**Background**
A research group studies how small screws behave while they are tightened. It needs an automatic screwdriving unit that takes one screw at a time from a feeder and drives it into a horizontal hole in a fixtured workpiece. The group builds 12 units a year for its own assembly stations.

**Goals**
- Drive M4 socket head screws, 16 to 25 mm long, in steel or stainless steel: head 7 mm, about 3 g.
- Push on the bit with 270 N.
- Reach 10 N m peak at the spindle, for later work with larger bits. M4 screws need up to 4 N m.
- Turn at 750 rpm or more.
- Follow programmed depth, speed and thrust while driving, with fast travel of at least 400 mm/s.
- Record tightening torque without the drive's gear friction in it.
- Let a worn bit be changed without dismantling the end that receives screws.

**Constraints**
- Frame: four M8 threads, 285 x 130 mm. The screw axis lies 218 mm above it, midway across the pattern. The work face is 480 mm ahead of the front threads.
- When withdrawn, leave 180 mm clear before the work.
- Forward position adjustable by hand over 12 mm, repeating within 0.1 mm.
- The station's feeler (20 N) needs a rearward flat, 40 x 30 mm, on the withdrawing part, centred 65 mm to the near side and 70 mm up.
- Screws arrive through a 10 x 8 mm hose. Hoses may pull with 30 N. Bits have 1/4 inch hexagon drives.
- Supplies: 200 V, 500 W; 24 V; air at 5 to 6 bar; suction at 0.8 bar absolute. The controller stands apart and connects by one plug.
- On a stop, or loss of air or power, linear motions must hold.
- Space through all travel: 1,250 x 260 x 320 mm, hoses apart. Mass: 25 kg at most.
- Dry indoor laboratory.

---

**What the horizontal screw asks for**

Four jobs share one axis: receive a screw, hold it level, carry it to the hole and drive it. The required loads are 270 N back along the bit and 10 N m about it. The bit lies 218 mm above the frame, so thrust also tips everything below it.

**Two slides, one above the other**

A single long slide could do all the travel. Its screw-receiving nose would then have to stay 180 mm clear of the work, and the driving tube would reach about 275 mm past its last guide. If the nose travels forward first, the reach is 186 mm. Side deflection goes with the cube of length, so the single slide is about three times softer at the tip.

I therefore put a feed slide on an approach slide. The approach moves 126 mm as set. The feed needs about 200 mm, from behind the screw's entry to a seated screw, and has 240 mm between its bumpers.

**Approach: air, a hard stop and a lock**

The approach only has two ends, so an air cylinder is enough. A 25 mm bore gives 491 mm² x 0.6 N/mm² = 295 N at 6 bar. At 5 bar it gives 245 N, less than the bit's thrust, and the table would leave its stop. A 32 mm bore would push with 402 N at 5 bar, but hold nothing once the air is dumped. A spring-applied rod lock adds 400 N, so the two hold 645 N at 5 bar, and the lock alone holds without air.

The table lands on a threaded shock absorber with a steel stop face. It takes 295 N x 8 mm = 2.4 J from the cylinder and 1.2 J from about 15 kg at 0.4 m/s, together 3.6 J against a rating of 6 J. A hardened button then meets the steel face, so rubber never sets the depth. The absorber screws through 14 mm of setting and has a handwheel and lock nut.

At 0.4 m/s the return needs catching too, or the piston would strike the end of its cylinder. A second absorber in the cylinder bracket takes 247 N x 8 mm = 2.0 J from the cylinder and the same 1.2 J from the table, together 3.2 J. It stops a second button 1 mm before the piston's end. Even at 5 bar the cylinder pulls back with 412 mm² x 0.5 N/mm² = 206 N. Before friction and back pressure, that brings 15 kg to 0.4 m/s within 6 mm, so the flow controls set the speed.

Two rails 74 mm apart carry the table. A 360 N thrust, 156 mm above the cylinder, tips it with 56 N m. Blocks 66 mm apart take this as about 425 N each, against 7 kN.

**Feed: a servo and a ball screw**

A second cylinder can't follow a thread at a programmed speed and thrust. A 200 W servo drives a 16 x 10 ball screw directly. At 3,000 rpm this gives 500 mm/s, and 0.64 N m x 2π x 0.9 / 0.010 m = 362 N. The amplifier is limited to 360 N, and the motor has a brake.

The bit lies 72 mm above the ball screw: 360 N x 0.072 m = 26 N m. Two blocks 60 mm apart take about 430 N each. Two ribs brace the upright that holds both nut and spindle.

**Spindle: torque measured at the reaction**

Motor current would include the reducer's losses, about 7%. Instead the reducer and motor hang on a thin tube, which feels their reaction. The motor's 1.2 N m peak x 9 x 0.93 gives 10.0 N m at the output; 0.35 N m lasting gives 2.9 N m. At 8,000 rpm the bit turns at 889 rpm.

The tube's neck is 16 mm outside and 14 mm inside. At 10 N m its shear stress is 16 x 10,000 x 16 / (π x (16⁴ - 14⁴)) = 30 MPa. I choose 7075 aluminium, because steel would strain only a third as much and weaken the signal. Two shear half bridges read the strain, and a small amplifier board sits behind the motor.

The output shaft is 42CrMo4. Its rear hexagon, 7.95 mm across flats, sees 10,000 / (0.188 x 7.95³) = 106 MPa. The bit's 3 mm key is the real limit: it sees about 790 MPa at 4 N m, so that bit isn't run higher.

**Catching and holding one screw**

A magnet would drop stainless screws, so suction holds them. A pressure difference of 0.02 N/mm² on a 7 mm head gives about 0.8 N, against a weight of 0.03 N. A sleeve round the bit carries the suction. It can slide back 25 mm against a spring of 15 to 34 N while the bit drives on. The bit has its own 10 mm cushion, which lets the key find the socket.

The screw is blown through an 8 mm bore into a 12.5 mm nose. Two sprung jaws stop its head with lips that leave a 4.4 mm opening. The 9 mm tip enters their 9.5 mm throat, takes the head and pushes them apart. The nose bore is hardened 42CrMo4 and the jaws are hardened tool steel O1, since screws strike both.

**Making twelve a year**

Twelve units don't justify casting or moulding tools. Plates and blocks are milled from 6061 with flat faces and 5.5 mm inside corners where pockets need them. Dowels place the bed, end plates and upright. Shafts and sleeves are turned, and bearing seats ground. The two switch flags are cut and bent sheet. The spindle shell is milled from stock 6063 tube.

Rails, blocks, ball screw, supports, cylinder, lock, absorbers, servo, frameless motor, reducer, encoder, bearings and switches are bought.

**Cables, hoses and the station's feeler**

Cables run on the far side in two rolling loops. The feed loop's radius is 48 mm, eight times its 6 mm cables, and the approach loop's is about 55 mm. They end in one modular connector on the base. Only 80 mm is free beyond its face within the 260 mm of width, so the controller's plug stands out 70 mm and its 15 mm cable leaves from the side, toward the rear. A post and shelf take the pull of the hoses. A block on the table gives the feeler a face of 53 x 40 mm.

**Building and reaching it**

The base, cylinder and lower rails come first, then table, riser, bed and feed. The spindle is built aside and its torque bridge calibrated before the end cap goes on. It then goes onto the upright, followed by sleeve, bit and nose.

For a new bit, the tip tube unscrews and comes out through the jaws. A finger then pushes back the chuck sleeve through a window, and the bit follows.

**Check against the brief**

- M4 x 16 to 25, steel and stainless: feeding is to be tested. Shorter screws may tumble in the nose. If they do, its bore and the whole sleeve that runs through it must be slimmer.
- Thrust 270 N: met. 360 N less 34 N for the sleeve spring leaves 326 N before friction.
- Spindle 10 N m: not shown. Calculation gives 10.0 N m, without margin and before bearing drag. A 10:1 reducer of equal efficiency would give 11.2 N m, and 800 rpm at lower torque, but isn't in the model yet. The fitted 3 mm bit stays at 4 N m, which M4 needs; above 2.9 N m the motor can only work briefly. Larger screws will need their own tip tube and nose.
- Speeds: met by the spindle, 889 rpm, and the feed, 500 mm/s. The air approach isn't proven: its flow controls, fitted on site, are to be set to at least 400 mm/s both ways. That setting has to be timed at the station, with its own valves and hoses.
- Programmed driving: the feed and spindle servos allow it; the accuracy of the thrust is to be tested.
- Torque record: gear friction is excluded. Drag of the output bearings and bit guides remains, and is tared before each screw.
- Bit change: met, but the 439 mm bit leaves forwards, so the work must be removed.
- Frame, axis and work face: met. The mouth reaches 517 mm past the front threads as set.
- Clear space: met, 216 mm with a 25 mm screw waiting.
- Setting: met, 14 mm. Repeatability of 0.1 mm is to be tested.
- Feeler face: met. When withdrawn, the inner 9 mm of the 40 mm asked for lie only 20 mm ahead of the cylinder bracket, so the feeler must come in from the near side. The group has still to confirm that it can.
- Hose, hose pull and bit drive: met. The pull loads each post screw with about 385 N, against a proof load of 8.2 kN for M5 in class 8.8.
- Supplies and single plug: met, except that power is to be tested. Both motors at full lasting output, 200 W + 293 W, would pass 500 W with their losses; driving a screw doesn't ask for that, as the feed then moves slowly. The controller must limit their joint draw to 500 W, which leaves less than 480 rpm at 10 N m.
- Holding: met by brake and rod lock, provided that the station's valve vents the lock. The brake holds 1.3 N m x 2π / 0.010 m = 817 N and the lock 400 N, against 360 N of thrust and 30 N of hose pull. The spindle has no brake.
- Space: met, 1,134 x 250 x 273 mm with the controller's plug. Its cable must run on toward the rear, within the plug's 70 mm.
- Mass: estimated at 21 kg with its cables, to be weighed.

The 12 mm bed overhangs its riser by 258 mm at the front, so tip movement under thrust must be worked out before release, then measured; a thicker bed would reduce it. The ball screw has no bellows. That suits a dry laboratory, but the station must guard the open slides.

design.py (build123d, millimetres) builds the pieces and their assembly, and ends with product, the parts list, where each made piece names the folder of its shop programs. Its other words: bodies: what moves as one, the first standing still; joins: how the copies of a body hold; joints: a tree, each at 0 in the pose drawn; after: joints that move first; holds_by: the pair that keeps a setting, or hand, or load; flexible: thin and springy; stops: copies that meet at the end of a range; couples: gears, screws, belts and cables; followers: pushed along until they touch; springs: their two ends; cables: drawn only; order: each copy with the way it comes from, and how far; show: about six seconds of the product at work; stands: false if it is held, hung or bolted down; mounted: what a wall, door or bench holds; comes_out: pulls right out; part_of: the larger machine; yearly: how many are made in a year; spec: the ratings, loads, sizes and flows of such a product; aside: pushed off its place meanwhile; drives: what moves each axis; tools: tool points with their payload; unit: two parts of one bought reducer or screw. Part 1 of 4:

FILE: design.py
"""Fixtured automatic screwdriving unit: air approach, servo feed, servo spindle, vacuum sleeve and jaw nose."""

import math

from build123d import *


# Names that end in _X, _Y or _Z and all hole patterns are places in the product; _AT is a piece's origin.

# ---- fasteners
PITCH = {3: 0.5, 4: 0.7, 5: 0.8, 6: 1}
CLEARANCE = {3: 3.4, 4: 4.5, 5: 5.5, 6: 6.6, 8: 9}
COUNTERBORE = {3: (6, 3.4), 5: (9.5, 5.4), 6: (11, 6.5), 8: (14, 8.5)}  # diameter, depth
HEAD = {3: (5.5, 2.5), 4: (7, 3), 5: (8.5, 4), 6: (10, 5)}  # ISO 4762: diameter, key
WASHER = (5.3, 10, 1)  # ISO 7089 M5: hole, outside, thickness
DOWEL, DOWEL_L, SMALL_DOWEL = 5, 16, 3
PRESS, SLIP = -0.02, 0.03  # on the hole of a pin
BEARING_PRESS = 0.004  # on the seat of an inner ring, k5
LEAD_IN, EDGE_BREAK = 0.5, 0.3
CORNER = 5.5  # inside corners left by a 10 mm cutter
POINT = math.tan(math.radians(31)) / 2  # length of a 118 degree drill point, per mm of diameter
CENTRE, CENTRE_D = math.tan(math.radians(60)) / 2, 2.5  # depth of a centre hole, per mm of its mouth


def both_sides(xs, *ys):
    return [(x, side * y) for x in xs for y in ys for side in (-1, 1)]


def across(y, *zs):
    return [(side * y, z) for z in zs for side in (-1, 1)]


def on_circle(d, z, start=45):
    return [(d / 2 * math.cos(a), z + d / 2 * math.sin(a)) for a in (math.radians(start + 90 * k) for k in range(4))]


# ---- wide profile rails, size 21
RAIL_W, RAIL_H, RAIL_ROWS, RAIL_PITCH, RAIL_END, RAIL_SINK = 37, 11, 22, 50, 36, 5.3
BLOCK_L, BLOCK_W, BLOCK_H, BLOCK_HOLES = 59, 68, 21, (29, 60)
SEAT_DEPTH, SEAT_PLAY, SEAT_RUN_OUT = 1, 0.2, 6  # one flank of the seat is the rail's reference edge
LOWER_RAIL_X, LOWER_RAIL_L, LOWER_RAIL_Y = 164, 270, 37
UPPER_RAIL_X, UPPER_RAIL_L = 106, 405
LOWER_BLOCKS = both_sides((253, 319), LOWER_RAIL_Y)
UPPER_BLOCKS = [(304, 0), (364, 0)]


def rail_holes(x, y, length):
    return [(x + along, y + side * RAIL_ROWS / 2) for along in range(RAIL_END, length - 10, RAIL_PITCH) for side in (-1, 1)]


def block_holes(centres):
    return [(x + u * BLOCK_HOLES[0] / 2, y + v * BLOCK_HOLES[1] / 2) for x, y in centres for u in (-1, 1) for v in (-1, 1)]


LOWER_RAIL_SCREWS = [p for side in (-1, 1) for p in rail_holes(LOWER_RAIL_X, side * LOWER_RAIL_Y, LOWER_RAIL_L)]
UPPER_RAIL_SCREWS = rail_holes(UPPER_RAIL_X, 0, UPPER_RAIL_L)

# ---- base, cylinder and stop
BASE_L, BASE_W, BASE_T, BASE_R = 450, 180, 12, 5
MOUNT_HOLES = both_sides((123, 408), 65)  # M8, to the machine's frame
CYLINDER_Z, CYLINDER_L, CYLINDER_D, CYLINDER_NOSE, CYLINDER_OUT = 62, 222, 30, 22, 59
CYLINDER_HOLE, CYLINDER_ROD_L = CYLINDER_NOSE + 0.2, 66
LOCK_L, LOCK_W, LOCK_H, LOCK_THREAD_L, LOCK_AIR_D, LOCK_AIR_L = 28, 28, 26, 7, 20, 45  # rod lock on the cylinder's nose
BRACKET_AT, BRACKET_T, BRACKET_W, BRACKET_H = Vector(104, 0, BASE_T), 16, 108, 68
BRACKET_SCREWS = both_sides((BRACKET_AT.X + BRACKET_T / 2,), 28)
BRACKET_DOWELS = both_sides((BRACKET_AT.X + BRACKET_T / 2,), 44)
GUSSET_L, GUSSET_T, GUSSET_TOP, GUSSET_TOE, GUSSET_TIE_Z = 52, 16, 15, 8, 54
GUSSET_Y = (BRACKET_W - GUSSET_T) / 2
GUSSET_SCREW_XS = (76, 94)
STOP_T, STOP_W, STOP_H, STOP_CHAMFER, STOP_Z = 16, 68, 36, 19, 38
STOP_AT = Vector(BASE_L - STOP_T, -46, BASE_T)
STOP_SCREWS = [(STOP_AT.X + STOP_T / 2, STOP_AT.Y + side * 16) for side in (-1, 1)]
STOP_THREAD, STOP_PITCH, STOP_PROUD, STOP_NUT_T, STOP_GAP = 12, 1, 11, 6, 3  # the stop screw is a shock absorber; its face is the stop
STOP_THREAD_L = STOP_PROUD + STOP_T + STOP_NUT_T + STOP_GAP
STOP_SCREW_AT = Vector(STOP_AT.X - STOP_PROUD, STOP_AT.Y, STOP_Z)
PLUNGER_D, PLUNGER_STROKE, PLUNGER_GUIDE, PLUNGER_PISTON = 4, 8, 6, (8, 5)
WHEEL_D, WHEEL_T, WHEEL_BORE, WHEEL_FLAT, WHEEL_SINK, WHEEL_SCREW_L = 44, 10, 10, 4, 9, 8
REAR_BUMPER_SIZE, FRONT_BUMPER_SIZE, BUMPER_STUD, BUMPER_TAP = (15, 30), (12, 15), 8, 10  # diameter and length

# ---- table, riser and bed
TABLE_L, TABLE_W, TABLE_T, TABLE_SINK = 152, 180, 16, 7
TABLE_AT = Vector(198, 0, BASE_T - SEAT_DEPTH + BLOCK_H)
TABLE_TOP_Z = TABLE_AT.Z + TABLE_T
BUTTON_D, BUTTON_T, BUTTON_SHANK, BUTTON = 16, 5, 8, (STOP_AT.Y, TABLE_AT.Z + TABLE_T / 2)  # DIN 6321: it lands on the stop
REAR_BUTTON, WITHDRAWAL = (-22, BUTTON[1]), CYLINDER_OUT - 1  # the rear absorber stops the table 1 before the piston's end
REAR_STOP_AT = Vector(TABLE_AT.X - WITHDRAWAL - BUTTON_T, *REAR_BUTTON)
STRIKER_L, STRIKER_W, STRIKER_H = 26, 53, 40  # nothing of this unit meets it
STRIKER_AT = Vector(TABLE_AT.X, -TABLE_W / 2, TABLE_TOP_Z)
STRIKER_SCREWS = [(TABLE_AT.X + STRIKER_L / 2, y) for y in (-78, -50)]
BED_W, BED_L, BED_T, RISER_L, RISER_H = 72, 580, 12, 142, 36
RISER_AT = Vector(TABLE_AT.X + TABLE_L - RISER_L, 0, TABLE_TOP_Z)
RISER_DOWELS = [(x, 0) for x, y in LOWER_BLOCKS[::2]]
WINDOW_X, WINDOW_L, WINDOW_Z, WINDOW_H, WINDOW_DEPTH = 286, 70, 64, 16, 20
ROD_COUPLING_AT = Vector(RISER_AT.X + 4, 0, CYLINDER_Z)
ROD_NECK_D, ROD_NECK_L, ROD_COLLAR_D, ROD_COLLAR_L, ROD_THREAD, ROD_PITCH, ROD_FLATS = 18, 14, 24, 12, 10, 1.25, (16, 0, 8)
BED_AT = Vector(28, 0, TABLE_TOP_Z + RISER_H)
BED_TOP_Z, BED_MID_Z = BED_AT.Z + BED_T, BED_AT.Z + BED_T / 2
BED_SCREW_Y = 26.5
BED_LONG_SCREWS, BED_SHORT_SCREWS = both_sides((214, 242, 338), BED_SCREW_Y), both_sides((290,), BED_SCREW_Y)
BED_DOWELS = [(x, -BED_SCREW_Y) for x in (262, 314)]
END_SCREWS, END_DOWELS, END_GRIP = across(25, BED_MID_Z), across(11, BED_MID_Z), 7.5
END_PLATE_Z = BED_AT.Z - 2

# ---- feed drive
SCREW_Z, SCREW_D, SCREW_LEAD, SCREW_X, SCREW_L = 146, 16, 10, 106, 428
SUPPORT_W, SUPPORT_CENTRE, SUPPORT_SEAT = 60, 25, 26  # BK12 and BF12; seat: where the screw heads bear
FIXED_X, FIXED_L, FLOATING_X, FLOATING_L = 77, 25, 528, 20
FIXED_SCREWS, FLOATING_SCREWS = both_sides((83, 96), 23), both_sides((FLOATING_X + FLOATING_L / 2,), 23)
PEDESTAL_H = SCREW_Z - SUPPORT_CENTRE - BED_TOP_Z
REAR_BUMPER, FRONT_BUMPER = (12, 116), (0, 122)
CHEEK_X, CHEEK_T, CHEEK_H = 513, 14, 34  # it holds the front bumper level with the carriage plate
MOTOR_PLATE_T, MOTOR_PLATE_H = 14, 95
MOTOR_PLATE_AT = Vector(BED_AT.X - MOTOR_PLATE_T, 0, END_PLATE_Z)
SERVO_W, SERVO_PILOT, SERVO_CIRCLE, SERVO_SHAFT, SERVO_FLANGE = 60, 50, 70, 14, 8  # 60 mm servo flange
SERVO_BELL, SERVO_BODY, SERVO_L = 22, 132, 154
SERVO_SOCKET_XS = (-78, -128)  # behind the flange: power with brake, encoder
SERVO_HEADS = [("+Z", SERVO_W / 2, both_sides((-98, -112), 15)), ("+Z", SERVO_W / 2 + 8, [(x, -3) for x in SERVO_SOCKET_XS]),
               ("-Y", -SERVO_W / 2, [(-126, 14)]), ("+Y", SERVO_W / 2, [(-126, 14)])]  # screws of its covers
SERVO_HEAD_D, SERVO_HEAD_SINK = 5, 1.5
SERVO_SCREWS = on_circle(SERVO_CIRCLE, SCREW_Z)
COUPLING_X, COUPLING_D, COUPLING_L = 30, 32, 35
NUT_D, NUT_L, NUT_FLANGE, NUT_CIRCLE = 28, 47, 10, 38  # DIN 69051 flange nut 16 x 10
NUT_SCREWS, NUT_HOLE = on_circle(NUT_CIRCLE, SCREW_Z), NUT_D + 0.4  # the nut finds its place before it is tightened
NUT_GREASE, NIPPLE_L = (-NUT_CIRCLE / 2, 0), 5.5  # axial grease port, on the open side

# ---- carriage
BIT_Z, CARRIAGE_TOP_Z = 218, 247
CARRIAGE_L, CARRIAGE_T, CARRIAGE_LIP, UPRIGHT_T = 114, 12, 2, 12
CARRIAGE_AT = Vector(280, 0, BED_TOP_Z - SEAT_DEPTH + BLOCK_H)
UPRIGHT_AT = Vector(CARRIAGE_AT.X - UPRIGHT_T, 0, 109)
UPRIGHT_SCREWS, UPRIGHT_DOWELS = across(9, CARRIAGE_AT.Z + CARRIAGE_T / 2), across(20, CARRIAGE_AT.Z + CARRIAGE_T / 2)
RIB_L, RIB_T, RIB_H, RIB_STEP, RIB_TOE, RIB_Y, RIB_SCREW_X, RIB_TIE_Z = 74, 16, 26, 26, 11, 23, 343, 142
RIB_Z = CARRIAGE_AT.Z + CARRIAGE_T

# ---- switches, hose bracket and connector, on the far side
SENSOR_RAIL_AT, SENSOR_RAIL_L, SENSOR_RAIL_W = Vector(130, BED_W / 2, BED_AT.Z), 391, 12
SENSOR_RAIL_SCREWS = [(x, BED_MID_Z) for x in (162, 365)]
TRAY_L, TRAY_W, TRAY_H, TRAY_T = 315, 30, 20, 2  # stock angle in which the feed's cable loop rolls
TRAY_AT, TRAY_TOP_Z = Vector(SENSOR_RAIL_AT.X + TRAY_L, SENSOR_RAIL_AT.Y + TRAY_W, BED_TOP_Z), BED_TOP_Z + TRAY_T
TRAY_SCREWS = [(x, SENSOR_RAIL_AT.Y + SENSOR_RAIL_W / 2) for x in (290, 375)]
SWITCH_L, SWITCH_W, SWITCH_H, SWITCH_HOLE = 28, 10, 8, 14  # hole: behind the sensing spot
FEED_SWITCHES = [(x, SENSOR_RAIL_AT.Y + SENSOR_RAIL_W / 2) for x in (202, 250, 436)]  # rear limit, home, front limit
APPROACH_SWITCHES = [(x, 84) for x in (216, 346)]  # the front one sees the flag at every setting of the stop
FLAG_W, FLAG_T, FLAG_DROP, FLAG_RISE, FLAG_FOOT, FLAG_HOLES = 20, 1.5, 14.5, 5, 11, 10
CARRIAGE_FLAG_AT = Vector(334, BED_W / 2, CARRIAGE_AT.Z + CARRIAGE_T / 2)
TABLE_FLAG_AT = Vector(274, TABLE_W / 2, TABLE_AT.Z + 4)
POST_W, POST_T, POST_H, SHELF_L, SHELF_T = 52, 16, 136, 89, 12
POST_AT = Vector(469, SENSOR_RAIL_AT.Y + SENSOR_RAIL_W, 80)
POST_SCREW_XS = (484, 506)
SHELF_AT = POST_AT + (0, 0, POST_H)
SHELF_SCREWS = [(x, POST_AT.Y + POST_T / 2) for x in POST_SCREW_XS]
SHELF_SLOT, SHELF_SLOT_Y, SHELF_HOLE = (40, 7), 102, (485, 130)
CONNECTOR_AT, CONNECTOR_L, CONNECTOR_W, CONNECTOR_H, CONNECTOR_FOOT = Vector(72, 73, BASE_T), 60, 34, 48, 4
CONNECTOR_SCREWS = [(CONNECTOR_AT.X + side * 35, CONNECTOR_AT.Y) for side in (-1, 1)]
HOOD_OUT, HOOD_RIM, HOOD_H = 70, 4, 42  # the controller's plug, from the connector's face
HOOD_ENTRY, CABLE_STUB = (45, 26, 14), (15, 114)  # entry: distance from that face, diameter, length; stub: diameter and drawn length of the cable
GLAND_Z, GLAND_THREAD_L, GLAND_PITCH = CONNECTOR_AT.Z + CONNECTOR_H / 2, 7, 1.5
HARNESS_GLAND, SWITCH_GLAND = (25, 27, 16, 14), (16, 18, 7, 12)  # thread, across flats, room for the cables, length
EARTH_SCREW, TERMINAL_T, TERMINAL_L, TERMINAL_D = (165, 85), 0.75, 11, 3.3  # its seat is kept free of anodising
CLIP_W, CLIP_T, CLIP_LINER, CLIP_GAP, CLIP_SPACER_L = 12, 0.8, 1.5, 0.2, 10  # rubber-lined P-clips
CLIP_SIZES = {12: (13.5, 5.9, 289), 16: (15.5, 7, 294)}  # by bundle: from bundle to screw, straight rubber, its arc
# a clip: its bundle, and the plane at the foot of its screw, with x from the bundle to the screw
CARRIAGE_CLIP = (12, Plane((UPRIGHT_AT.X + UPRIGHT_T / 2, BED_W / 2 + CLIP_SPACER_L, 184), (0, 0, -1), (0, 1, 0)))
RAIL_CLIP = (12, Plane((140, SENSOR_RAIL_AT.Y + 5, TRAY_TOP_Z), (0, -1, 0), (0, 0, 1)))
HARNESS_CLIP = (16, Plane((MOTOR_PLATE_AT.X + MOTOR_PLATE_T / 2, BED_W / 2, 130), (0, 0, -1), (0, 1, 0)))
CARRIAGE_CLIP_AT, RAIL_CLIP_AT, HARNESS_CLIP_AT = (foot.origin for _, foot in (CARRIAGE_CLIP, RAIL_CLIP, HARNESS_CLIP))

# ---- spindle
SHELL_W, SHELL_H, SHELL_CHAMFER, SHELL_L, CAP_T, FLANGE_T = 46, 58, 2, 174, 12, 8
SHELL_TUBE, SHELL_WALL = (50, 60), 4  # the stock tube that it is milled from
SHELL_ROOM = tuple(side - 2 * SHELL_WALL for side in SHELL_TUBE)
FLANGE_AT = Vector(UPRIGHT_AT.X - FLANGE_T, 0, BIT_Z)
SHELL_AT = FLANGE_AT - (SHELL_L, 0, 0)
CAP_AT, CAP_SPIGOT, CAP_CORNER, SHELL_PLAY = SHELL_AT - (CAP_T, 0, 0), 2, 9.5, 0.3
TIE_ROD_D, TIE_ROD_L, TIE_ROD_TAP = 5, SHELL_L - 0.2, 9  # shorter than the shell, which they clamp between flange and cap
TIE_ROD_Y, TIE_ROD_Z = ((side - TIE_ROD_D) / 2 - SHELL_PLAY for side in SHELL_ROOM)
SHELL_SCREWS = across(TIE_ROD_Y, BIT_Z - TIE_ROD_Z, BIT_Z + TIE_ROD_Z)
FLANGE_SCREWS, FORK_W, FORK_TOP_Z = across(29, BIT_Z - 20, BIT_Z + 20), 50, 171
SOCKET_THREAD, SOCKET_PITCH, POWER_SOCKET, DATA_SOCKET = 16, 1.5, (-8, BIT_Z - 12), (8, BIT_Z + 12)
SOCKET_OUT, SOCKET_IN, SOCKET_NUT = 4, 15, (19, 2.8)  # a socket is turned until its key suits the plug's outlet, and locked by its nut
DRIVE_D, SPINDLE_PILOT, GEAR_CIRCLE, TIE_CIRCLE, GEAR_RATIO = 40, 26, 34, 46, 9  # size 40 reducer
TUBE_BACK, TUBE_REAR_T, TUBE_MOUNT_T, TUBE_FRONT, NECK_D, NECK_BORE = 33, 5, 10, 24, 16, 14
TUBE_SCREWS, GEAR_SCREWS, TIE_SCREWS = on_circle(GEAR_CIRCLE, BIT_Z, 0), on_circle(GEAR_CIRCLE, BIT_Z), on_circle(TIE_CIRCLE, BIT_Z)
GAUGE_X, CHANNEL_Z = FLANGE_AT.X - 19, BIT_Z + 23.5  # the gauges' lead runs between the drive and the shell
GAUGE_TAB_X, GAUGE_TAB_R = 2.8, NECK_D / 2 + 1.2  # solder terminals of a gauge
GEAR_AT, GEAR_L, GEAR_INPUT_PILOT, GEAR_HEX = FLANGE_AT - (TUBE_BACK, 0, 0), 42, 30, 8
MOTOR_L, BELL_T, BELL_SPIGOT, STATOR_D, STATOR_BORE, STACK_L, STACK_START, WINDING_L = 48, 7, 1.5, 36, 21, 28, 6, 4
STATOR_SEAT, WINDING_ROOM, SHAFT_HOLE, MOTOR_SPIGOT = STATOR_D + 0.05, STATOR_D - 2, 13, (GEAR_INPUT_PILOT - 0.03, 2.5)
MOTOR_AT = GEAR_AT - (GEAR_L + MOTOR_L, 0, 0)
BELL_AT = MOTOR_AT - (BELL_T, 0, 0)
ROTOR_BEARING, OUTPUT_BEARING = (8, 16, 5), (10, 22, 6)  # 688 and 6900: bore, outside, width
ROTOR_BEARING_STARTS = (BELL_SPIGOT - ROTOR_BEARING[2], 40)  # from the motor housing's rear face
OUTPUT_BEARING_STARTS = (-6, TUBE_FRONT - OUTPUT_BEARING[2])  # from the spindle flange's rear face
ROTOR_JOURNAL, OUTPUT_SEAT = ROTOR_BEARING[0] + BEARING_PRESS, OUTPUT_BEARING[0] + BEARING_PRESS
SPACER_L = OUTPUT_BEARING_STARTS[1] - OUTPUT_BEARING_STARTS[0] - OUTPUT_BEARING[2]
ROTOR_SEAT, ROTOR_END, ROTOR_FLAT = 10, 6, 2.5
HUB_L, HUB_GAP, HUB_SHOULDER_D, HUB_SCREW, HUB_SCREW_L = 7, 3, 7, 8, 3  # of the encoder's disc; gap and screw: behind the end bell
BELL_CIRCLE, LEAD_HOLE, LEAD_HOLE_D = 31, (-10, BIT_Z - 10.5), 4.6
STANDOFFS, ENCODER_SCREWS = across(BELL_CIRCLE / 2, BIT_Z), [(0, BIT_Z + side * BELL_CIRCLE / 2) for side in (-1, 1)]
EARTH_POINT, TAG_T, TAG_BEND, TAG_TAIL = on_circle(BELL_CIRCLE, BIT_Z)[3], 0.3, 4.5, 7.5  # its seat is kept free of anodising
STANDOFF_L, BOARD_W, BOARD_H, BOARD_T, BOARD_HOLE = 15, 40, 28, 1.6, 3.2
BOARD_AT = BELL_AT - (STANDOFF_L, 0, 0)
BOARD_PLUGS = {"J1": (-9, -9.5), "J2": (6, 9.5)}  # on the board: to the data socket, to the gauges
CHUCK_D, CHUCK_START, CHUCK_END, CHUCK_HEX, CHUCK_MOUTH, CHUCK_DEPTH = 12, 28, 76, 6.4, 8, 64  # hexagon to ISO 1173 F 6.3
CHUCK_PILOT, CHUCK_HEX_L, CHIP_ROOM_D, CHIP_ROOM_L, BALL_HOLE_D, BALL_HOLE_DEPTH = 6.5, 10, 7.5, 9.5, 3.6, 2.7
CHUCK_SHOULDER_D, CHUCK_SLEEVE_D, CHUCK_SLEEVE_L, CHUCK_TRAVEL, CHUCK_SPRING_L, CHUCK_LAND_END = 17, 18, 26, 5, 15, 54.5
BALL_D, BALL_R, BALL_PLACE = 3.5, 4.2, 51.5
CUSHION, CUSHION_SPRING_L = 10, 34  # the bit floats on a spring, from the ball back to where its hexagon meets the end of the chip room
BIT_L, BIT_HEX, BIT_COLLAR_L, BIT_NECK_D, BIT_HEX_END, BIT_BODY, BIT_SHANK, BIT_POINT = 439, 6.35, 4.8, 4.8, 100, (6, 229), 4.95, (3, 4)
CUSHION_AT = FLANGE_AT + (CHUCK_END - CHUCK_DEPTH, 0, 0)
BIT_AT = CUSHION_AT + (CUSHION_SPRING_L, 0, 0)
BIT_HEX_START = CHUCK_DEPTH - CHUCK_HEX_L - CHIP_ROOM_L + CUSHION - CUSHION_SPRING_L

# ---- vacuum sleeve
HOUSING_AT, HOUSING_D, HOUSING_L, HOUSING_FLANGE_D, HOUSING_FLANGE_T = Vector(CARRIAGE_AT.X, 0, BIT_Z), 35, 150, 54, 10
HOUSING_BORE, HOUSING_REAR_BORE, SPRING_SEAT, HOUSING_FLAT = 25, 20, 59, 16.5
HOUSING_SCREWS = on_circle(45, BIT_Z)
HOUSING_THREAD, HOUSING_PITCH, HOUSING_CAP_D, HOUSING_CAP_T, HOUSING_CAP_THREAD_L = 27, 1.5, 32, 6, 10
STEM_X, STEM_D, STEM_SEAT, STEM_TOP, SLOT_W, SLOT_LEAD, SLEEVE_TRAVEL = 403, 10, 11, 36, 10.2, 4, 25
HOUSING_THREAD_END, HOUSING_FLAT_START, CAP_RELIEF, CAP_FLATS = HOUSING_L - HOUSING_CAP_THREAD_L - 2.5, HOUSING_FLANGE_T + 2, (24.8, 2.65), (30, 0, HOUSING_CAP_T)
STEM_SLOT = (STEM_X - HOUSING_AT.X - SLEEVE_TRAVEL - STEM_D / 2, STEM_X - HOUSING_AT.X + STEM_D / 2 + SLOT_LEAD)
CHUCK_WINDOW, CHUCK_WINDOW_W = (18, 50), 16
OIL_HOLE, OIL_HOLE_D, CAP_BOSS_D, CAP_BOSS_L = 20, 3, 20, 4
STEM_L, STEM_THREAD_L, STEM_RELIEF, STEM_BORE, STEM_PORT_L, STEM_FLATS = STEM_TOP - STEM_SEAT, 6, (4.6, 1.6), 2.5, 6, (8, 10, 16)
HOLDER_L, HOLDER_BORE, HOLDER_SOCKET, HOLDER_SCREW = 35, 8.5, 12, 30.5
HOLDER_AT = HOUSING_AT + (HOUSING_L - HOUSING_CAP_THREAD_L - HOLDER_L, 0, 0)
BUSH_D, BUSH_L, BUSH_SEAT, SEAT_WASHER = 12, 6, (12.1, 6.3), (8.4, 24, 2)  # the bush turns with the bit and shuts the vacuum in
SLEEVE_SPRING_L = HOLDER_AT.X - SEAT_WASHER[2] - HOUSING_AT.X - SPRING_SEAT
SLEEVE_D, SLEEVE_BORE, SLEEVE_L, SLEEVE_GRIP = 12, 8, 174, 9  # the grip is set by 2.5 either way, to suit the bit
SLEEVE_AT = HOLDER_AT + (HOLDER_L - SLEEVE_GRIP, 0, 0)
TIP_D, TIP_BORE, TIP_L, TIP_GUIDED, TIP_RAMP = 9, 6, 168, 90, 8.5  # guided: as thick as the sleeve tube, and in the nose bolt when the screw is taken
HEAD_POCKET_D, HEAD_POCKET_L, TIP_NOSE = 7.4, 6, (8.4, 0.5)  # an M4 socket head seals on the pocket's cone, 2 ahead of the bit
TIP_THREAD, TIP_PITCH, TIP_SPIGOT, TIP_PILOT_D, TIP_PILOT_L, TIP_RELIEF, TIP_FLATS = 10, 0.5, 16, 10.2, 6.5, (9.2, 1.3), (10, 2, 10)
TIP_AT, TIP_SOCKET = SLEEVE_AT + (SLEEVE_L, 0, 0), TIP_SPIGOT + 1
GUIDE_D, GUIDE_L, GUIDE_BORE, GUIDE_FLATS, GUIDE_PRESS, GUIDE_SEAT_L = 7.5, 12, 5.03, 6.4, 0.04, 14  # the bit's front bearing; air passes its flats
COLLAR_AT, COLLAR_D, COLLAR_L = Vector(476, 0, BIT_Z), 22, 10  # parked; set further forward, it stops the sleeve on the nose bolt
SLEEVE_FIT, SLEEVE_SCREW_L, COLLAR_SCREW_L = SLEEVE_D + SLIP, 5, 6

# ---- nose
NOSE_PLATE_AT, NOSE_PLATE_T, NOSE_PLATE_R, NOSE_PLATE_KNEE_Z = Vector(BED_AT.X + BED_L, 0, END_PLATE_Z), 16, 19, 135
HAND_HOLE_D, HAND_HOLE_Z, FEED_SLOT, FEED_SLOT_Z = 36, 150, (28, 12), 189
NOSE_AT, NOSE_L, NOSE_W, NOSE_H, NOSE_BORE = Vector(NOSE_PLATE_AT.X + NOSE_PLATE_T, 0, BIT_Z), 53, 40, 22, 12.5
NOSE_THREAD, NOSE_PITCH, NOSE_THREAD_L, NOSE_BOLT_D, NOSE_BOLT_HEAD = 16, 1, 10, 34, 11
NOSE_RELIEF, NOSE_FLATS, NOSE_HEX_L, NOSE_GUIDE = (14.6, 2), 30, 8, SLEEVE_D + 0.2
NOSE_DOWELS = across(15, BIT_Z - 8)
BRANCH_ANGLE, BRANCH_MEETS, KEEL_W, FEED_TUBE_D, FEED_BORE, FEED_SOCKET = 30, 38, 16, 10, 8, 10  # for screws M4 x 16 to 25
FEED_LEGS, FEED_BEND_R = (40, 25), 60  # the tube levels out over the floating support
CLAMP_L, CLAMP_H, CLAMP_EAR, CLAMP_SLIT, CLAMP_BORE, CLAMP_SCREWS = 32, 16, 15, 1, FEED_TUBE_D + SLIP, [(-8, -10), (8, -10)]  # a 10 x 8 hose butts on the tube
FEED_SOCKET_D = FEED_TUBE_D + 0.1
BRANCH_WAY = Vector(-math.cos(math.radians(BRANCH_ANGLE)), 0, -math.sin(math.radians(BRANCH_ANGLE)))
BRANCH_L = Vector(-BRANCH_MEETS, 0, -NOSE_H / 2).dot(BRANCH_WAY)
PIVOT, PIVOT_Y, PIVOT_D, LIMITER, LIMITER_D, JAW_SPRING_ARM, PIN_L = 40, 15, 3, 19, 2.5, 27, 20
TONGUE_T, TONGUE_PLAY, JAW_FLOOR_Y, JAW_SEAT_Y = 10, 0.2, 10, 9.2
JAW_TAIL, JAW_SHOULDER, JAW_WAIST, JAW_L, JAW_LIPS, JAW_POCKET_D, JAW_POCKET = 31, 14, 37, 50, 4.4, 5.2, 3.5
JAW_FACE, JAW_THROAT = 1.2, 9.5  # the faces stand off the axis, so that head and tube can't wedge on the funnel's edges
JAW_FUNNEL = [(NOSE_BORE + 2, JAW_SHOULDER), (NOSE_BORE, JAW_SHOULDER + 1), (JAW_THROAT, 30), (JAW_THROAT, 38.6), (JAW_LIPS, 43), (JAW_LIPS, JAW_L)]  # diameter, place
JAW_ROOT, JAW_CORNER, JAW_TAPER, JAW_TIP_H, JAW_BORE, JAW_PLAY_HOLE, JAW_VENT = -4.4, 0.5, 14, 10, PIVOT_D + 0.04, LIMITER_D + 2.4, 2.5
JAW_OPEN = 3.9  # the tip tube holds the jaws apart; its thick part opens them to 6
JAW_RANGE = [-JAW_OPEN, 3.3]  # the centring pin ends it both ways
JAW_SPRING_D, JAW_SPRING_L = 4.5, 7.3

APPROACH_RANGE = [-WITHDRAWAL, STOP_SCREW_AT.X - BUTTON_T - TABLE_AT.X - TABLE_L]
FEED_RANGE = [FIXED_X + FIXED_L + REAR_BUMPER_SIZE[1] - UPRIGHT_AT.X, CHEEK_X - FRONT_BUMPER_SIZE[1] - CARRIAGE_AT.X - CARRIAGE_L]

# ---- springs: wire, outside diameter, active coils, free length, fitted length
SLEEVE_SPRING = (1.5, 24, 6, 64, SLEEVE_SPRING_L)
CHUCK_SPRING = (0.8, 14.6, 4, 25, CHUCK_SPRING_L)
CUSHION_SPRING = (0.8, 6, 22, 38, CUSHION_SPRING_L)
JAW_SPRING = (0.4, JAW_SPRING_D, 8, 15, JAW_SPRING_L)

LOW = (Align.CENTER, Align.CENTER, Align.MIN)
HIGH = (Align.CENTER, Align.CENTER, Align.MAX)
REAR_LOW = (Align.MIN, Align.CENTER, Align.MIN)
REAR = (Align.MIN, Align.CENTER, Align.CENTER)
ALONG_X = Rot(0, 90, 0)


# ======== features that many pieces share

def facing(way, level, pattern, origin=Vector()):
    """Places on a face that looks along way and lies at level; the pattern is taken from origin."""
    k = "XYZ".index(way[1])
    u, v = (n for i, n in enumerate(origin) if i != k)
    normal = [float(way[0] + "1") if i == k else 0 for i in range(3)]
    return [Plane(origin=[a - u, b - v][:k] + [level] + [a - u, b - v][k:], z_dir=normal).location for a, b in pattern]


def round_tool(*corners):
    """A hole from its mouth down, by (diameter, depth) corners."""
    points = [(0, 0, 0), *((d / 2, 0, -depth) for d, depth in corners)]
    points += [(0, 0, points[-1][2])] if points[-1][0] else []
    return Solid.revolve(Face(Wire.make_polygon(points)), 360, Axis.Z)


def plain(d, depth):
    return round_tool((d, 0), (d, depth))


def drilled(d, depth):
    return round_tool((d, 0), (d, depth), (0, depth + POINT * d))


def tapped(d, depth, pitch=None, pilot=None):
    pitch = pitch or PITCH[d]
    core, pilot = d - pitch, pilot or depth + 2.5 * pitch
    return round_tool((d, 0), (d, depth), (core, depth), (core, pilot), (0, pilot + POINT * core))


def counterbored(d, through, sink=None):
    wide, sink = COUNTERBORE[d][0], sink or COUNTERBORE[d][1]
    return round_tool((wide, 0), (wide, sink), (CLEARANCE[d], sink), (CLEARANCE[d], through))


def fitted(d, through):
    return round_tool((d + 2 * LEAD_IN, 0), (d, LEAD_IN), (d, through - LEAD_IN), (d + 2 * LEAD_IN, through))


def dowel_hole(d, depth=DOWEL_L / 2 + 1):
    pilot = round(d - 0.2, 1)
    return round_tool((d + 2 * LEAD_IN, 0), (d, LEAD_IN), (d, depth), (pilot, depth), (pilot, depth + 1), (0, depth + 1 + POINT * pilot))


def centre_hole():
    return round_tool((CENTRE_D, 0), (0, CENTRE * CENTRE_D))


def holes(tool, way, level, pattern, origin=Vector()):
    with Locations(*facing(way, level, pattern, origin)):
        add(tool, mode=Mode.SUBTRACT)


def stepped(start, *steps):
    """Half section about X, from start through (diameter, end) steps."""
    points = [(start, 0)]
    for d, end in steps:
        points += [(points[-1][0], d / 2), (end, d / 2)]
    return Face(Wire.make_polygon([*points, (points[-1][0], 0)]))


def tapered(*corners):
    """Half section about X, through (diameter, place) corners."""
    return Face(Wire.make_polygon([(corners[0][1], 0), *((x, d / 2) for d, x in corners), (corners[-1][1], 0)]))


def rims(piece, *spots):
    """The round edges about X at each (x, diameter)."""
    circles = piece.edges().filter_by(GeomType.CIRCLE)
    return [e for e in circles for x, d in spots if (e.arc_center - Vector(x, 0, 0)).length < 1e-4 and abs(2 * e.radius - d) < 1e-4]


def octagon(w, h, cut):
    quarter = [(w / 2, h / 2 - cut), (w / 2 - cut, h / 2)]
    half = quarter + [(-u, v) for u, v in quarter[::-1]]
    return half + [(-u, -v) for u, v in half]


def spanner_flats(across_flats, start, end):
    with Locations(*[((start + end) / 2, side * (across_flats / 2 + 5), 0) for side in (-1, 1)]):
        Box(end - start, 10, 40, mode=Mode.SUBTRACT)


def rail_seat(x, y, length, top):
    with BuildSketch(Plane.XY.offset(top)) as seat:
        with Locations((x + length / 2, y + SEAT_PLAY / 2)):
            RectangleRounded(length + 2 * SEAT_RUN_OUT, RAIL_W + SEAT_PLAY, CORNER)
    extrude(seat.sketch, amount=-SEAT_DEPTH, mode=Mode.SUBTRACT)


def switch_screws(switches):
    return [(x - SWITCH_HOLE, y) for x, y in switches]


def flag_screws(at):
    return [(at.X + side * FLAG_HOLES / 2, at.Z) for side in (-1, 1)]


# ======== base

def make_base_plate():
    with BuildPart() as base:
        Box(BASE_L, BASE_W, BASE_T, align=REAR_LOW)
        fillet(base.edges().filter_by(Axis.Z), BASE_R)
        for side in (-1, 1):
            rail_seat(LOWER_RAIL_X, side * LOWER_RAIL_Y, LOWER_RAIL_L, BASE_T)
        holes(counterbored(8, BASE_T), "+Z", BASE_T, MOUNT_HOLES)
        holes(plain(4, BASE_T), "+Z", BASE_T, LOWER_RAIL_SCREWS + CONNECTOR_SCREWS + [EARTH_SCREW])
        holes(plain(3, BASE_T), "+Z", BASE_T, switch_screws(APPROACH_SWITCHES))
        holes(fitted(DOWEL + PRESS, BASE_T), "+Z", BASE_T, BRACKET_DOWELS)
        holes(counterbored(6, BASE_T), "-Z", 0, BRACKET_SCREWS + STOP_SCREWS + both_sides(GUSSET_SCREW_XS, GUSSET_Y))
    return base.part


def make_cylinder_bracket():
    with BuildPart() as bracket:
        Box(BRACKET_T, BRACKET_W, BRACKET_H, align=REAR_LOW)
        holes(fitted(CYLINDER_HOLE, BRACKET_T), "+X", BRACKET_T, [(0, CYLINDER_Z)], BRACKET_AT)  # ISO 6432 nose
        holes(counterbored(6, BRACKET_T, 8.5), "+X", BRACKET_T, across(GUSSET_Y, GUSSET_TIE_Z), BRACKET_AT)
        holes(tapped(6, 17), "-Z", 0, BRACKET_SCREWS, BRACKET_AT)
        holes(dowel_hole(DOWEL + SLIP), "-Z", 0, BRACKET_DOWELS, BRACKET_AT)
        holes(plain(STOP_THREAD, BRACKET_T), "+X", BRACKET_T, [REAR_BUTTON], BRACKET_AT)  # rear absorber
    return bracket.part


def make_gusset():
    origin = BRACKET_AT
    with BuildPart() as gusset:
        with BuildSketch(Plane.XZ):
            Polygon((0, 0), (0, BRACKET_H), (-GUSSET_TOP, BRACKET_H), (-GUSSET_L, GUSSET_TOE), (-GUSSET_L, 0), align=None)
        extrude(amount=GUSSET_T / 2, both=True)
        holes(tapped(6, 17), "-Z", 0, [(x, 0) for x in GUSSET_SCREW_XS], origin)
        holes(tapped(6, 15), "+X", 0, [(0, GUSSET_TIE_Z)], origin)
    return gusset.part


def make_stop_block():
    with BuildPart() as block:
        Box(STOP_T, STOP_W, STOP_H, align=REAR_LOW)
        chamfer(block.edges().filter_by(Axis.X).group_by(Axis.Z)[-1], STOP_CHAMFER)
        holes(plain(STOP_THREAD, STOP_T), "+X", STOP_T, [(STOP_AT.Y, STOP_Z)], STOP_AT)
        holes(tapped(6, 17), "-Z", 0, STOP_SCREWS, STOP_AT)
    return block.part


def make_handwheel():
    with BuildPart() as wheel:
        revolve(stepped(0, (WHEEL_D, WHEEL_T)), Axis.X)
        chamfer(wheel.edges().filter_by(GeomType.CIRCLE), 1)
        holes(fitted(WHEEL_BORE, WHEEL_T), "+X", WHEEL_T, [(0, 0)])
        holes(plain(4, WHEEL_D / 2), "+Z", WHEEL_D / 2, [(WHEEL_T / 2, 0)])
        holes(drilled(CLEARANCE[4], WHEEL_SINK), "+Z", WHEEL_D / 2, [(WHEEL_T / 2, 0)])
    return wheel.part


# ======== approach slide

def make_table():
    with BuildPart() as table:
        Box(TABLE_L, TABLE_W, TABLE_T, align=REAR_LOW)
        holes(counterbored(5, TABLE_T, TABLE_SINK), "+Z", TABLE_T, block_holes(LOWER_BLOCKS), TABLE_AT)
        holes(plain(6, TABLE_T), "+Z", TABLE_T, BED_LONG_SCREWS, TABLE_AT)
        holes(fitted(DOWEL + PRESS, TABLE_T), "+Z", TABLE_T, RISER_DOWELS, TABLE_AT)
        holes(counterbored(6, TABLE_T, 8.5), "-Z", 0, STRIKER_SCREWS, TABLE_AT)
        holes(tapped(3, 8), "+Y", TABLE_W / 2, flag_screws(TABLE_FLAG_AT), TABLE_AT)
        holes(dowel_hole(BUTTON_SHANK + PRESS), "+X", TABLE_L, [BUTTON], TABLE_AT)
        holes(dowel_hole(BUTTON_SHANK + PRESS), "-X", 0, [REAR_BUTTON], TABLE_AT)
    return table.part


def make_striker_block():
    with BuildPart() as block:
        Box(STRIKER_L, STRIKER_W, STRIKER_H, align=Align.MIN)
        holes(tapped(6, 15), "-Z", 0, STRIKER_SCREWS, STRIKER_AT)
    return block.part


def make_riser():
    collar = ROD_COUPLING_AT.X + ROD_NECK_L + ROD_COLLAR_L / 2 - RISER_AT.X
    with BuildPart() as riser:
        Box(RISER_L, BED_W, RISER_H, align=REAR_LOW)
        with BuildSketch():  # T-slot in which the piston rod floats
            Rectangle(2 * collar, ROD_NECK_D + 1)
            with Locations((collar, 0)):
                RectangleRounded(ROD_COLLAR_L + 0.2, ROD_COLLAR_D + 2 * CORNER + 1, CORNER)
        extrude(amount=RISER_H, mode=Mode.SUBTRACT)
        with BuildSketch(Plane.XZ.offset(BED_W / 2), Plane.XZ.offset(WINDOW_DEPTH - BED_W / 2)):
            with Locations((WINDOW_X - RISER_AT.X, WINDOW_Z - RISER_AT.Z)):
                RectangleRounded(WINDOW_L, WINDOW_H, CORNER)
        extrude(amount=-WINDOW_DEPTH, mode=Mode.SUBTRACT)
        holes(plain(CLEARANCE[6], RISER_H), "+Z", RISER_H, BED_LONG_SCREWS, RISER_AT)
        holes(tapped(6, 15, pilot=31), "+Z", RISER_H, BED_SHORT_SCREWS, RISER_AT)
        holes(dowel_hole(DOWEL + PRESS, 14), "+Z", RISER_H, BED_DOWELS, RISER_AT)
        holes(dowel_hole(DOWEL + SLIP), "-Z", 0, RISER_DOWELS, RISER_AT)
    return riser.part


def make_rod_coupling():
    end = ROD_NECK_L + ROD_COLLAR_L
    with BuildPart() as coupling:
        revolve(stepped(0, (ROD_NECK_D, ROD_NECK_L), (ROD_COLLAR_D, end)), Axis.X)
        chamfer(rims(coupling, (0, ROD_NECK_D), (ROD_NECK_L, ROD_COLLAR_D), (end, ROD_COLLAR_D)), LEAD_IN)
        holes(plain(ROD_THREAD, end), "-X", 0, [(0, 0)])
        spanner_flats(*ROD_FLATS)
    return coupling.part


def make_bed():
    with BuildPart() as bed:
        Box(BED_L, BED_W, BED_T, align=REAR_LOW)
        rail_seat(UPPER_RAIL_X - BED_AT.X, 0, UPPER_RAIL_L, BED_T)
        holes(plain(4, BED_T), "+Z", BED_T, UPPER_RAIL_SCREWS, BED_AT)
        holes(plain(6, BED_T), "+Z", BED_T, FIXED_SCREWS + FLOATING_SCREWS, BED_AT)
        holes(counterbored(6, BED_T), "+Z", BED_T, BED_LONG_SCREWS + BED_SHORT_SCREWS, BED_AT)
        holes(fitted(DOWEL + SLIP, BED_T), "+Z", BED_T, BED_DOWELS, BED_AT)
        for way, level in (("-X", 0), ("+X", BED_L)):
            holes(tapped(6, 15), way, level, END_SCREWS, BED_AT)
            holes(dowel_hole(DOWEL + PRESS), way, level, END_DOWELS, BED_AT)
        holes(tapped(5, 15), "+Y", BED_W / 2, SENSOR_RAIL_SCREWS + [(x, BED_MID_Z) for x in POST_SCREW_XS], BED_AT)
    return bed.part


def make_motor_plate():
    with BuildPart() as plate:
        Box(MOTOR_PLATE_T, BED_W, MOTOR_PLATE_H, align=REAR_LOW)
        holes(fitted(SERVO_PILOT, MOTOR_PLATE_T), "-X", 0, [(0, SCREW_Z)], MOTOR_PLATE_AT)  # 60 mm servo flange
        holes(plain(5, MOTOR_PLATE_T), "-X", 0, SERVO_SCREWS, MOTOR_PLATE_AT)
        holes(counterbored(6, MOTOR_PLATE_T, MOTOR_PLATE_T - END_GRIP), "-X", 0, END_SCREWS, MOTOR_PLATE_AT)
        holes(fitted(DOWEL + SLIP, MOTOR_PLATE_T), "-X", 0, END_DOWELS, MOTOR_PLATE_AT)
        holes(tapped(5, 11), "+Y", BED_W / 2, [(HARNESS_CLIP_AT.X, HARNESS_CLIP_AT.Z)], MOTOR_PLATE_AT)
    return plate.part


def make_rear_pedestal():
    origin = Vector(FIXED_X, 0, BED_TOP_Z)
    with BuildPart() as block:
        Box(FIXED_L, SUPPORT_W, PEDESTAL_H, align=REAR_LOW)
        holes(plain(CLEARANCE[6], PEDESTAL_H), "+Z", PEDESTAL_H, FIXED_SCREWS, origin)
        holes(tapped(5, BUMPER_TAP), "+X", FIXED_L, [REAR_BUMPER], origin)
    return block.part


def make_front_pedestal():
    origin = Vector(CHEEK_X, 0, BED_TOP_Z)
    with BuildPart() as block:
        Box(FLOATING_X + FLOATING_L - CHEEK_X, SUPPORT_W, PEDESTAL_H, align=REAR_LOW)
        Box(CHEEK_T, SUPPORT_W, CHEEK_H, align=REAR_LOW)
        holes(plain(CLEARANCE[6], PEDESTAL_H), "+Z", PEDESTAL_H, FLOATING_SCREWS, origin)
        holes(tapped(5, BUMPER_TAP - 0.5, pilot=BUMPER_TAP + 1.5), "-X", 0, [FRONT_BUMPER], origin)
    return block.part


def make_sensor_rail():
    with BuildPart() as rail:
        Box(SENSOR_RAIL_L, SENSOR_RAIL_W, BED_T, align=Align.MIN)
        holes(plain(CLEARANCE[5], SENSOR_RAIL_W), "+Y", SENSOR_RAIL_W, SENSOR_RAIL_SCREWS + [(x, BED_MID_Z) for x in POST_SCREW_XS], SENSOR_RAIL_AT)
        holes(plain(3, BED_T), "+Z", BED_T, switch_screws(FEED_SWITCHES), SENSOR_RAIL_AT)
        holes(plain(4, BED_T), "+Z", BED_T, TRAY_SCREWS, SENSOR_RAIL_AT)
        holes(plain(5, BED_T), "+Z", BED_T, [(RAIL_CLIP_AT.X, RAIL_CLIP_AT.Y)], SENSOR_RAIL_AT)
    return rail.part


def make_cable_tray():
    """Drawn about the front end of its heel; it is fitted turned half round."""
    with BuildPart() as tray:
        Box(TRAY_L, TRAY_W, TRAY_T, align=Align.MIN)
        Box(TRAY_L, TRAY_T, TRAY_H, align=Align.MIN)
        for d, pattern in ((3, switch_screws(FEED_SWITCHES)), (4, TRAY_SCREWS), (5, [(RAIL_CLIP_AT.X, RAIL_CLIP_AT.Y)])):
            holes(plain(CLEARANCE[d], TRAY_T), "+Z", TRAY_T, [(TRAY_AT.X - x, TRAY_AT.Y - y) for x, y in pattern])
    return tray.part


def make_post():
    with BuildPart() as post:
        Box(POST_W, POST_T, POST_H, align=Align.MIN)
        holes(counterbored(5, POST_T), "+Y", POST_T, [(x, BED_MID_Z) for x in POST_SCREW_XS], POST_AT)
        holes(tapped(5, 12), "+Z", POST_H, SHELF_SCREWS, POST_AT)
    return post.part


def make_hose_shelf():
    with BuildPart() as shelf:
        Box(POST_W, SHELF_L, SHELF_T, align=Align.MIN)
        with BuildSketch():  # for the ties of the hoses
            with Locations((POST_W / 2, SHELF_SLOT_Y - SHELF_AT.Y)):
                SlotOverall(*SHELF_SLOT)
        extrude(amount=SHELF_T, mode=Mode.SUBTRACT)
        holes(counterbored(5, SHELF_T), "+Z", SHELF_T, SHELF_SCREWS, SHELF_AT)
        holes(plain(4, SHELF_T), "+Z", SHELF_T, [SHELF_HOLE], SHELF_AT)
    return shelf.part


def make_flag():
    with BuildPart() as flag:
        with BuildSketch(Plane.YZ) as section:
            Polygon((0, FLAG_RISE), (0, -FLAG_DROP), (FLAG_FOOT, -FLAG_DROP), (FLAG_FOOT, FLAG_T - FLAG_DROP),
                    (FLAG_T, FLAG_T - FLAG_DROP), (FLAG_T, FLAG_RISE), align=None)
            fillet(section.vertices().sort_by_distance((0, -FLAG_DROP, 0))[0], 2 * FLAG_T)
            fillet(section.vertices().sort_by_distance((FLAG_T, FLAG_T - FLAG_DROP, 0))[0], FLAG_T)
        extrude(amount=FLAG_W / 2, both=True)
        holes(plain(CLEARANCE[3], FLAG_T), "+Y", FLAG_T, flag_screws(Vector()))
    return flag.part


# ======== carriage

def make_carriage_plate():
    with BuildPart() as plate:
        Box(CARRIAGE_L, BED_W, CARRIAGE_T, align=REAR_LOW)
        with Locations((0, BLOCK_W / 2, 0)):  # reference edge of the blocks
            Box(CARRIAGE_L, (BED_W - BLOCK_W) / 2, CARRIAGE_LIP, align=(Align.MIN, Align.MIN, Align.MAX))
        holes(counterbored(5, CARRIAGE_T), "+Z", CARRIAGE_T, block_holes(UPPER_BLOCKS), CARRIAGE_AT)
        holes(plain(5, CARRIAGE_T), "+Z", CARRIAGE_T, both_sides((RIB_SCREW_X,), RIB_Y), CARRIAGE_AT)
        holes(tapped(5, 12), "-X", 0, UPRIGHT_SCREWS, CARRIAGE_AT)
        holes(dowel_hole(DOWEL + PRESS), "-X", 0, UPRIGHT_DOWELS, CARRIAGE_AT)
        holes(tapped(3, 7.5), "+Y", BED_W / 2, flag_screws(CARRIAGE_FLAG_AT), CARRIAGE_AT)
    return plate.part


def make_rib():
    origin = Vector(CARRIAGE_AT.X, 0, RIB_Z)
    with BuildPart() as rib:
        with BuildSketch(Plane.XZ) as side:
            Polygon((0, 0), (RIB_L, 0), (RIB_L, RIB_TOE), (RIB_STEP, RIB_TOE), (RIB_STEP, RIB_H), (0, RIB_H), align=None)
            fillet(side.vertices().sort_by_distance((RIB_STEP, RIB_TOE, 0))[0], CORNER)
        extrude(amount=RIB_T / 2, both=True)
        holes(counterbored(5, RIB_TOE), "+Z", RIB_TOE, [(RIB_SCREW_X, 0)], origin)
        holes(tapped(5, 12), "-X", 0, [(0, RIB_TIE_Z)], origin)
    return rib.part


def make_upright():
    with BuildPart() as upright:
        Box(UPRIGHT_T, BED_W, CARRIAGE_TOP_Z - UPRIGHT_AT.Z, align=REAR_LOW)
        with Locations((UPRIGHT_T / 2, 0, 0)):  # clears the guide block's end cap
            Box(UPRIGHT_T, BED_W, CARRIAGE_AT.Z - UPRIGHT_AT.Z, align=REAR_LOW, mode=Mode.SUBTRACT)
        holes(fitted(NUT_HOLE, UPRIGHT_T), "-X", 0, [(0, SCREW_Z)], UPRIGHT_AT)  # DIN 69051 nut
        holes(fitted(SPINDLE_PILOT, UPRIGHT_T), "-X", 0, [(0, BIT_Z)], UPRIGHT_AT)
        holes(plain(5, UPRIGHT_T), "-X", 0, NUT_SCREWS, UPRIGHT_AT)
        holes(plain(4, UPRIGHT_T), "-X", 0, HOUSING_SCREWS, UPRIGHT_AT)
        holes(plain(CLEARANCE[5], UPRIGHT_T), "-X", 0, FLANGE_SCREWS, UPRIGHT_AT)
        holes(counterbored(5, UPRIGHT_T), "-X", 0, UPRIGHT_SCREWS + across(RIB_Y, RIB_TIE_Z), UPRIGHT_AT)
        holes(fitted(DOWEL + SLIP, UPRIGHT_T), "-X", 0, UPRIGHT_DOWELS, UPRIGHT_AT)
        holes(tapped(5, 14), "+Y", BED_W / 2, [(CARRIAGE_CLIP_AT.X, CARRIAGE_CLIP_AT.Z)], UPRIGHT_AT)
    return upright.part


# ======== spindle

def make_spindle_flange():
    with BuildPart() as flange:
        with BuildSketch(Plane.YZ):
            with Locations((0, CARRIAGE_TOP_Z - BIT_Z)):
                Rectangle(BED_W, CARRIAGE_TOP_Z - UPRIGHT_AT.Z, align=(Align.CENTER, Align.MAX))
            with Locations((0, FORK_TOP_Z - BIT_Z)):  # the fork straddles the ball nut
                RectangleRounded(FORK_W, FORK_TOP_Z, 12, align=(Align.CENTER, Align.MAX), mode=Mode.SUBTRACT)
        extrude(amount=FLANGE_T)
        holes(fitted(SPINDLE_PILOT, FLANGE_T), "+X", FLANGE_T, [(0, BIT_Z)], FLANGE_AT)
        holes(counterbored(3, FLANGE_T), "+X", FLANGE_T, SHELL_SCREWS + TUBE_SCREWS, FLANGE_AT)
        holes(plain(5, FLANGE_T), "+X", FLANGE_T, FLANGE_SCREWS, FLANGE_AT)
    return flange.part


SHELL_OUTSIDE = octagon(SHELL_W, SHELL_H, SHELL_CHAMFER)


def make_shell():
    with BuildPart() as shell:
        with BuildSketch(Plane.YZ):
            Polygon(*SHELL_OUTSIDE, align=None)
            Rectangle(*SHELL_ROOM, mode=Mode.SUBTRACT)
        extrude(amount=SHELL_L)
    return shell.part


def make_tie_rod():
    with BuildPart() as rod:
        revolve(stepped(0, (TIE_ROD_D, TIE_ROD_L)), Axis.X)
        for way, level in (("-X", 0), ("+X", TIE_ROD_L)):
            holes(tapped(3, TIE_ROD_TAP), way, level, [(0, 0)])
    return rod.part

def make_end_cap():
    with BuildPart() as cap:
        with BuildSketch(Plane.YZ):
            Polygon(*SHELL_OUTSIDE, align=None)
        extrude(amount=CAP_T)
        with BuildSketch(Plane.YZ.offset(CAP_T)):
            Polygon(*octagon(*(side - 2 * SHELL_PLAY for side in SHELL_ROOM), CAP_CORNER), align=None)
        extrude(amount=CAP_SPIGOT)
        holes(counterbored(3, CAP_T), "-X", 0, SHELL_SCREWS, CAP_AT)
        holes(plain(SOCKET_THREAD, CAP_T + CAP_SPIGOT), "-X", 0, [POWER_SOCKET, DATA_SOCKET], CAP_AT)  # M16 x 1.5 for M12 sockets
    return cap.part


def make_torque_tube():
    rear, seat, outer = -TUBE_BACK, OUTPUT_BEARING_STARTS[0], OUTPUT_BEARING[1]
    pilot = SPINDLE_PILOT - 0.03
    with BuildPart() as tube:
        revolve(stepped(rear, (DRIVE_D, rear + TUBE_REAR_T), (NECK_D, -TUBE_MOUNT_T), (DRIVE_D, 0), (pilot, TUBE_FRONT)), Axis.X)
        revolve(stepped(rear, (SPINDLE_PILOT, rear + 2.2), (NECK_BORE, seat - 3), (19, seat), (outer, TUBE_FRONT)), Axis.X, mode=Mode.SUBTRACT)
        chamfer(rims(tube, (rear, DRIVE_D), (rear, SPINDLE_PILOT), (0, DRIVE_D), (TUBE_FRONT, pilot), (TUBE_FRONT, outer)), LEAD_IN)
        holes(plain(3, TUBE_MOUNT_T), "+X", 0, TUBE_SCREWS, FLANGE_AT)
        holes(plain(4, TUBE_MOUNT_T), "+X", 0, GEAR_SCREWS, FLANGE_AT)  # the key reaches the reducer's screws here
        holes(plain(CLEARANCE[3], TUBE_REAR_T), "-X", rear, GEAR_SCREWS, FLANGE_AT)
    return tube.part


OUTPUT_REAR, OUTPUT_HEX_L, CLIP_GROOVE, RING_WIRE = -TUBE_BACK - 8, 12, (9.6, 1.3), 1
RING_PLACE = CHUCK_LAND_END + RING_WIRE / 2
SEAT_SHOULDER_D, SEAT_UNDERCUT, CHUCK_UNDERCUT = 13, TUBE_FRONT - RING_WIRE / 2, CHUCK_START + RING_WIRE / 2


def make_output_shaft():
    seat = OUTPUT_SEAT
    with BuildPart() as shaft:
        revolve(stepped(OUTPUT_REAR, (seat, TUBE_FRONT), (CHUCK_SHOULDER_D, CHUCK_START), (CHUCK_D, CHUCK_END)), Axis.X)
        chamfer(rims(shaft, (TUBE_FRONT, CHUCK_SHOULDER_D)), (CHUCK_SHOULDER_D - SEAT_SHOULDER_D) / 2)  # clears the bearing's outer ring
        chamfer(rims(shaft, (CHUCK_END, CHUCK_D), (OUTPUT_REAR, seat)), 0.8)
        with BuildSketch(Plane.YZ.offset(OUTPUT_BEARING_STARTS[0])):  # DIN 471 groove, as wide as the blade
            Circle(seat)
            Circle(CLIP_GROOVE[0] / 2, mode=Mode.SUBTRACT)
        extrude(amount=-CLIP_GROOVE[1], mode=Mode.SUBTRACT)
        for x, d in ((RING_PLACE, CHUCK_D), (CHUCK_UNDERCUT, CHUCK_D), (SEAT_UNDERCUT, seat)):  # DIN 7993 groove, and undercuts for the wheel
            with Locations(Pos(x) * ALONG_X):
                Torus(d / 2, RING_WIRE / 2, mode=Mode.SUBTRACT)
        with BuildSketch(Plane.YZ.offset(OUTPUT_REAR)):  # slides in the reducer's carrier
            Circle(seat)
            RegularPolygon((GEAR_HEX - 0.05) / 2, 6, major_radius=False, mode=Mode.SUBTRACT)
        extrude(amount=OUTPUT_HEX_L, mode=Mode.SUBTRACT)
        with BuildSketch(Plane.YZ.offset(CHUCK_END)):  # ISO 1173 F 6.3
            RegularPolygon(CHUCK_HEX / 2, 6, major_radius=False)
        extrude(amount=-CHUCK_HEX_L, mode=Mode.SUBTRACT)
        holes(plain(CHIP_ROOM_D, CHIP_ROOM_L), "+X", CHUCK_END - CHUCK_HEX_L, [(0, 0)])  # the broach runs out here
        holes(centre_hole(), "-X", OUTPUT_REAR, [(0, 0)])
        holes(plain(CHUCK_PILOT, CHUCK_DEPTH), "+X", CHUCK_END, [(0, 0)])
        holes(round_tool((CHUCK_MOUTH, 0), (0, CHUCK_MOUTH / 2)), "+X", CHUCK_END, [(0, 0)])  # leads the bit's hexagon in
        holes(drilled(BALL_HOLE_D, BALL_HOLE_DEPTH), "+Z", CHUCK_D / 2, [(BALL_PLACE, 0)])  # the point leaves two lips that keep the ball
    return shaft.part


def make_bearing_spacer():
    with BuildPart() as spacer:
        revolve(stepped(0, (SEAT_SHOULDER_D, SPACER_L)), Axis.X)
        revolve(stepped(0, (OUTPUT_BEARING[0] + 0.1, SPACER_L)), Axis.X, mode=Mode.SUBTRACT)
    return spacer.part


def make_chuck_sleeve():
    start = CHUCK_START + CHUCK_TRAVEL
    land = (CHUCK_SPRING_L - CHUCK_TRAVEL, CHUCK_LAND_END - start)
    with BuildPart() as sleeve:
        revolve(stepped(0, (CHUCK_SLEEVE_D, CHUCK_SLEEVE_L)), Axis.X)
        revolve(stepped(0, (15.2, land[0]), (CHUCK_D + 0.1, land[1]), (14, CHUCK_SLEEVE_L)), Axis.X, mode=Mode.SUBTRACT)
        chamfer(rims(sleeve, (0, CHUCK_SLEEVE_D), (CHUCK_SLEEVE_L, CHUCK_SLEEVE_D), (land[0], CHUCK_D + 0.1)), 0.3)
    return sleeve.part


DRIVE_OUTLINE = octagon(DRIVE_D, DRIVE_D, 3)


def make_motor_housing():
    seat, (_, outer, wide) = ROTOR_BEARING_STARTS[1], ROTOR_BEARING
    pilot, end = MOTOR_SPIGOT[0], MOTOR_L + MOTOR_SPIGOT[1]
    with BuildPart() as housing:
        with BuildSketch(Plane.YZ):
            Polygon(*DRIVE_OUTLINE, align=None)
        extrude(amount=MOTOR_L)
        revolve(stepped(MOTOR_L, (pilot, end)), Axis.X)
        revolve(stepped(0, (STATOR_SEAT, STACK_START + STACK_L), (WINDING_ROOM, seat), (outer, seat + wide + 0.2), (SHAFT_HOLE, end)), Axis.X, mode=Mode.SUBTRACT)
        chamfer(rims(housing, (0, STATOR_SEAT), (seat, outer), (end, pilot)), LEAD_IN)
        holes(plain(CLEARANCE[3], MOTOR_L), "-X", 0, TIE_SCREWS, MOTOR_AT)
    return housing.part
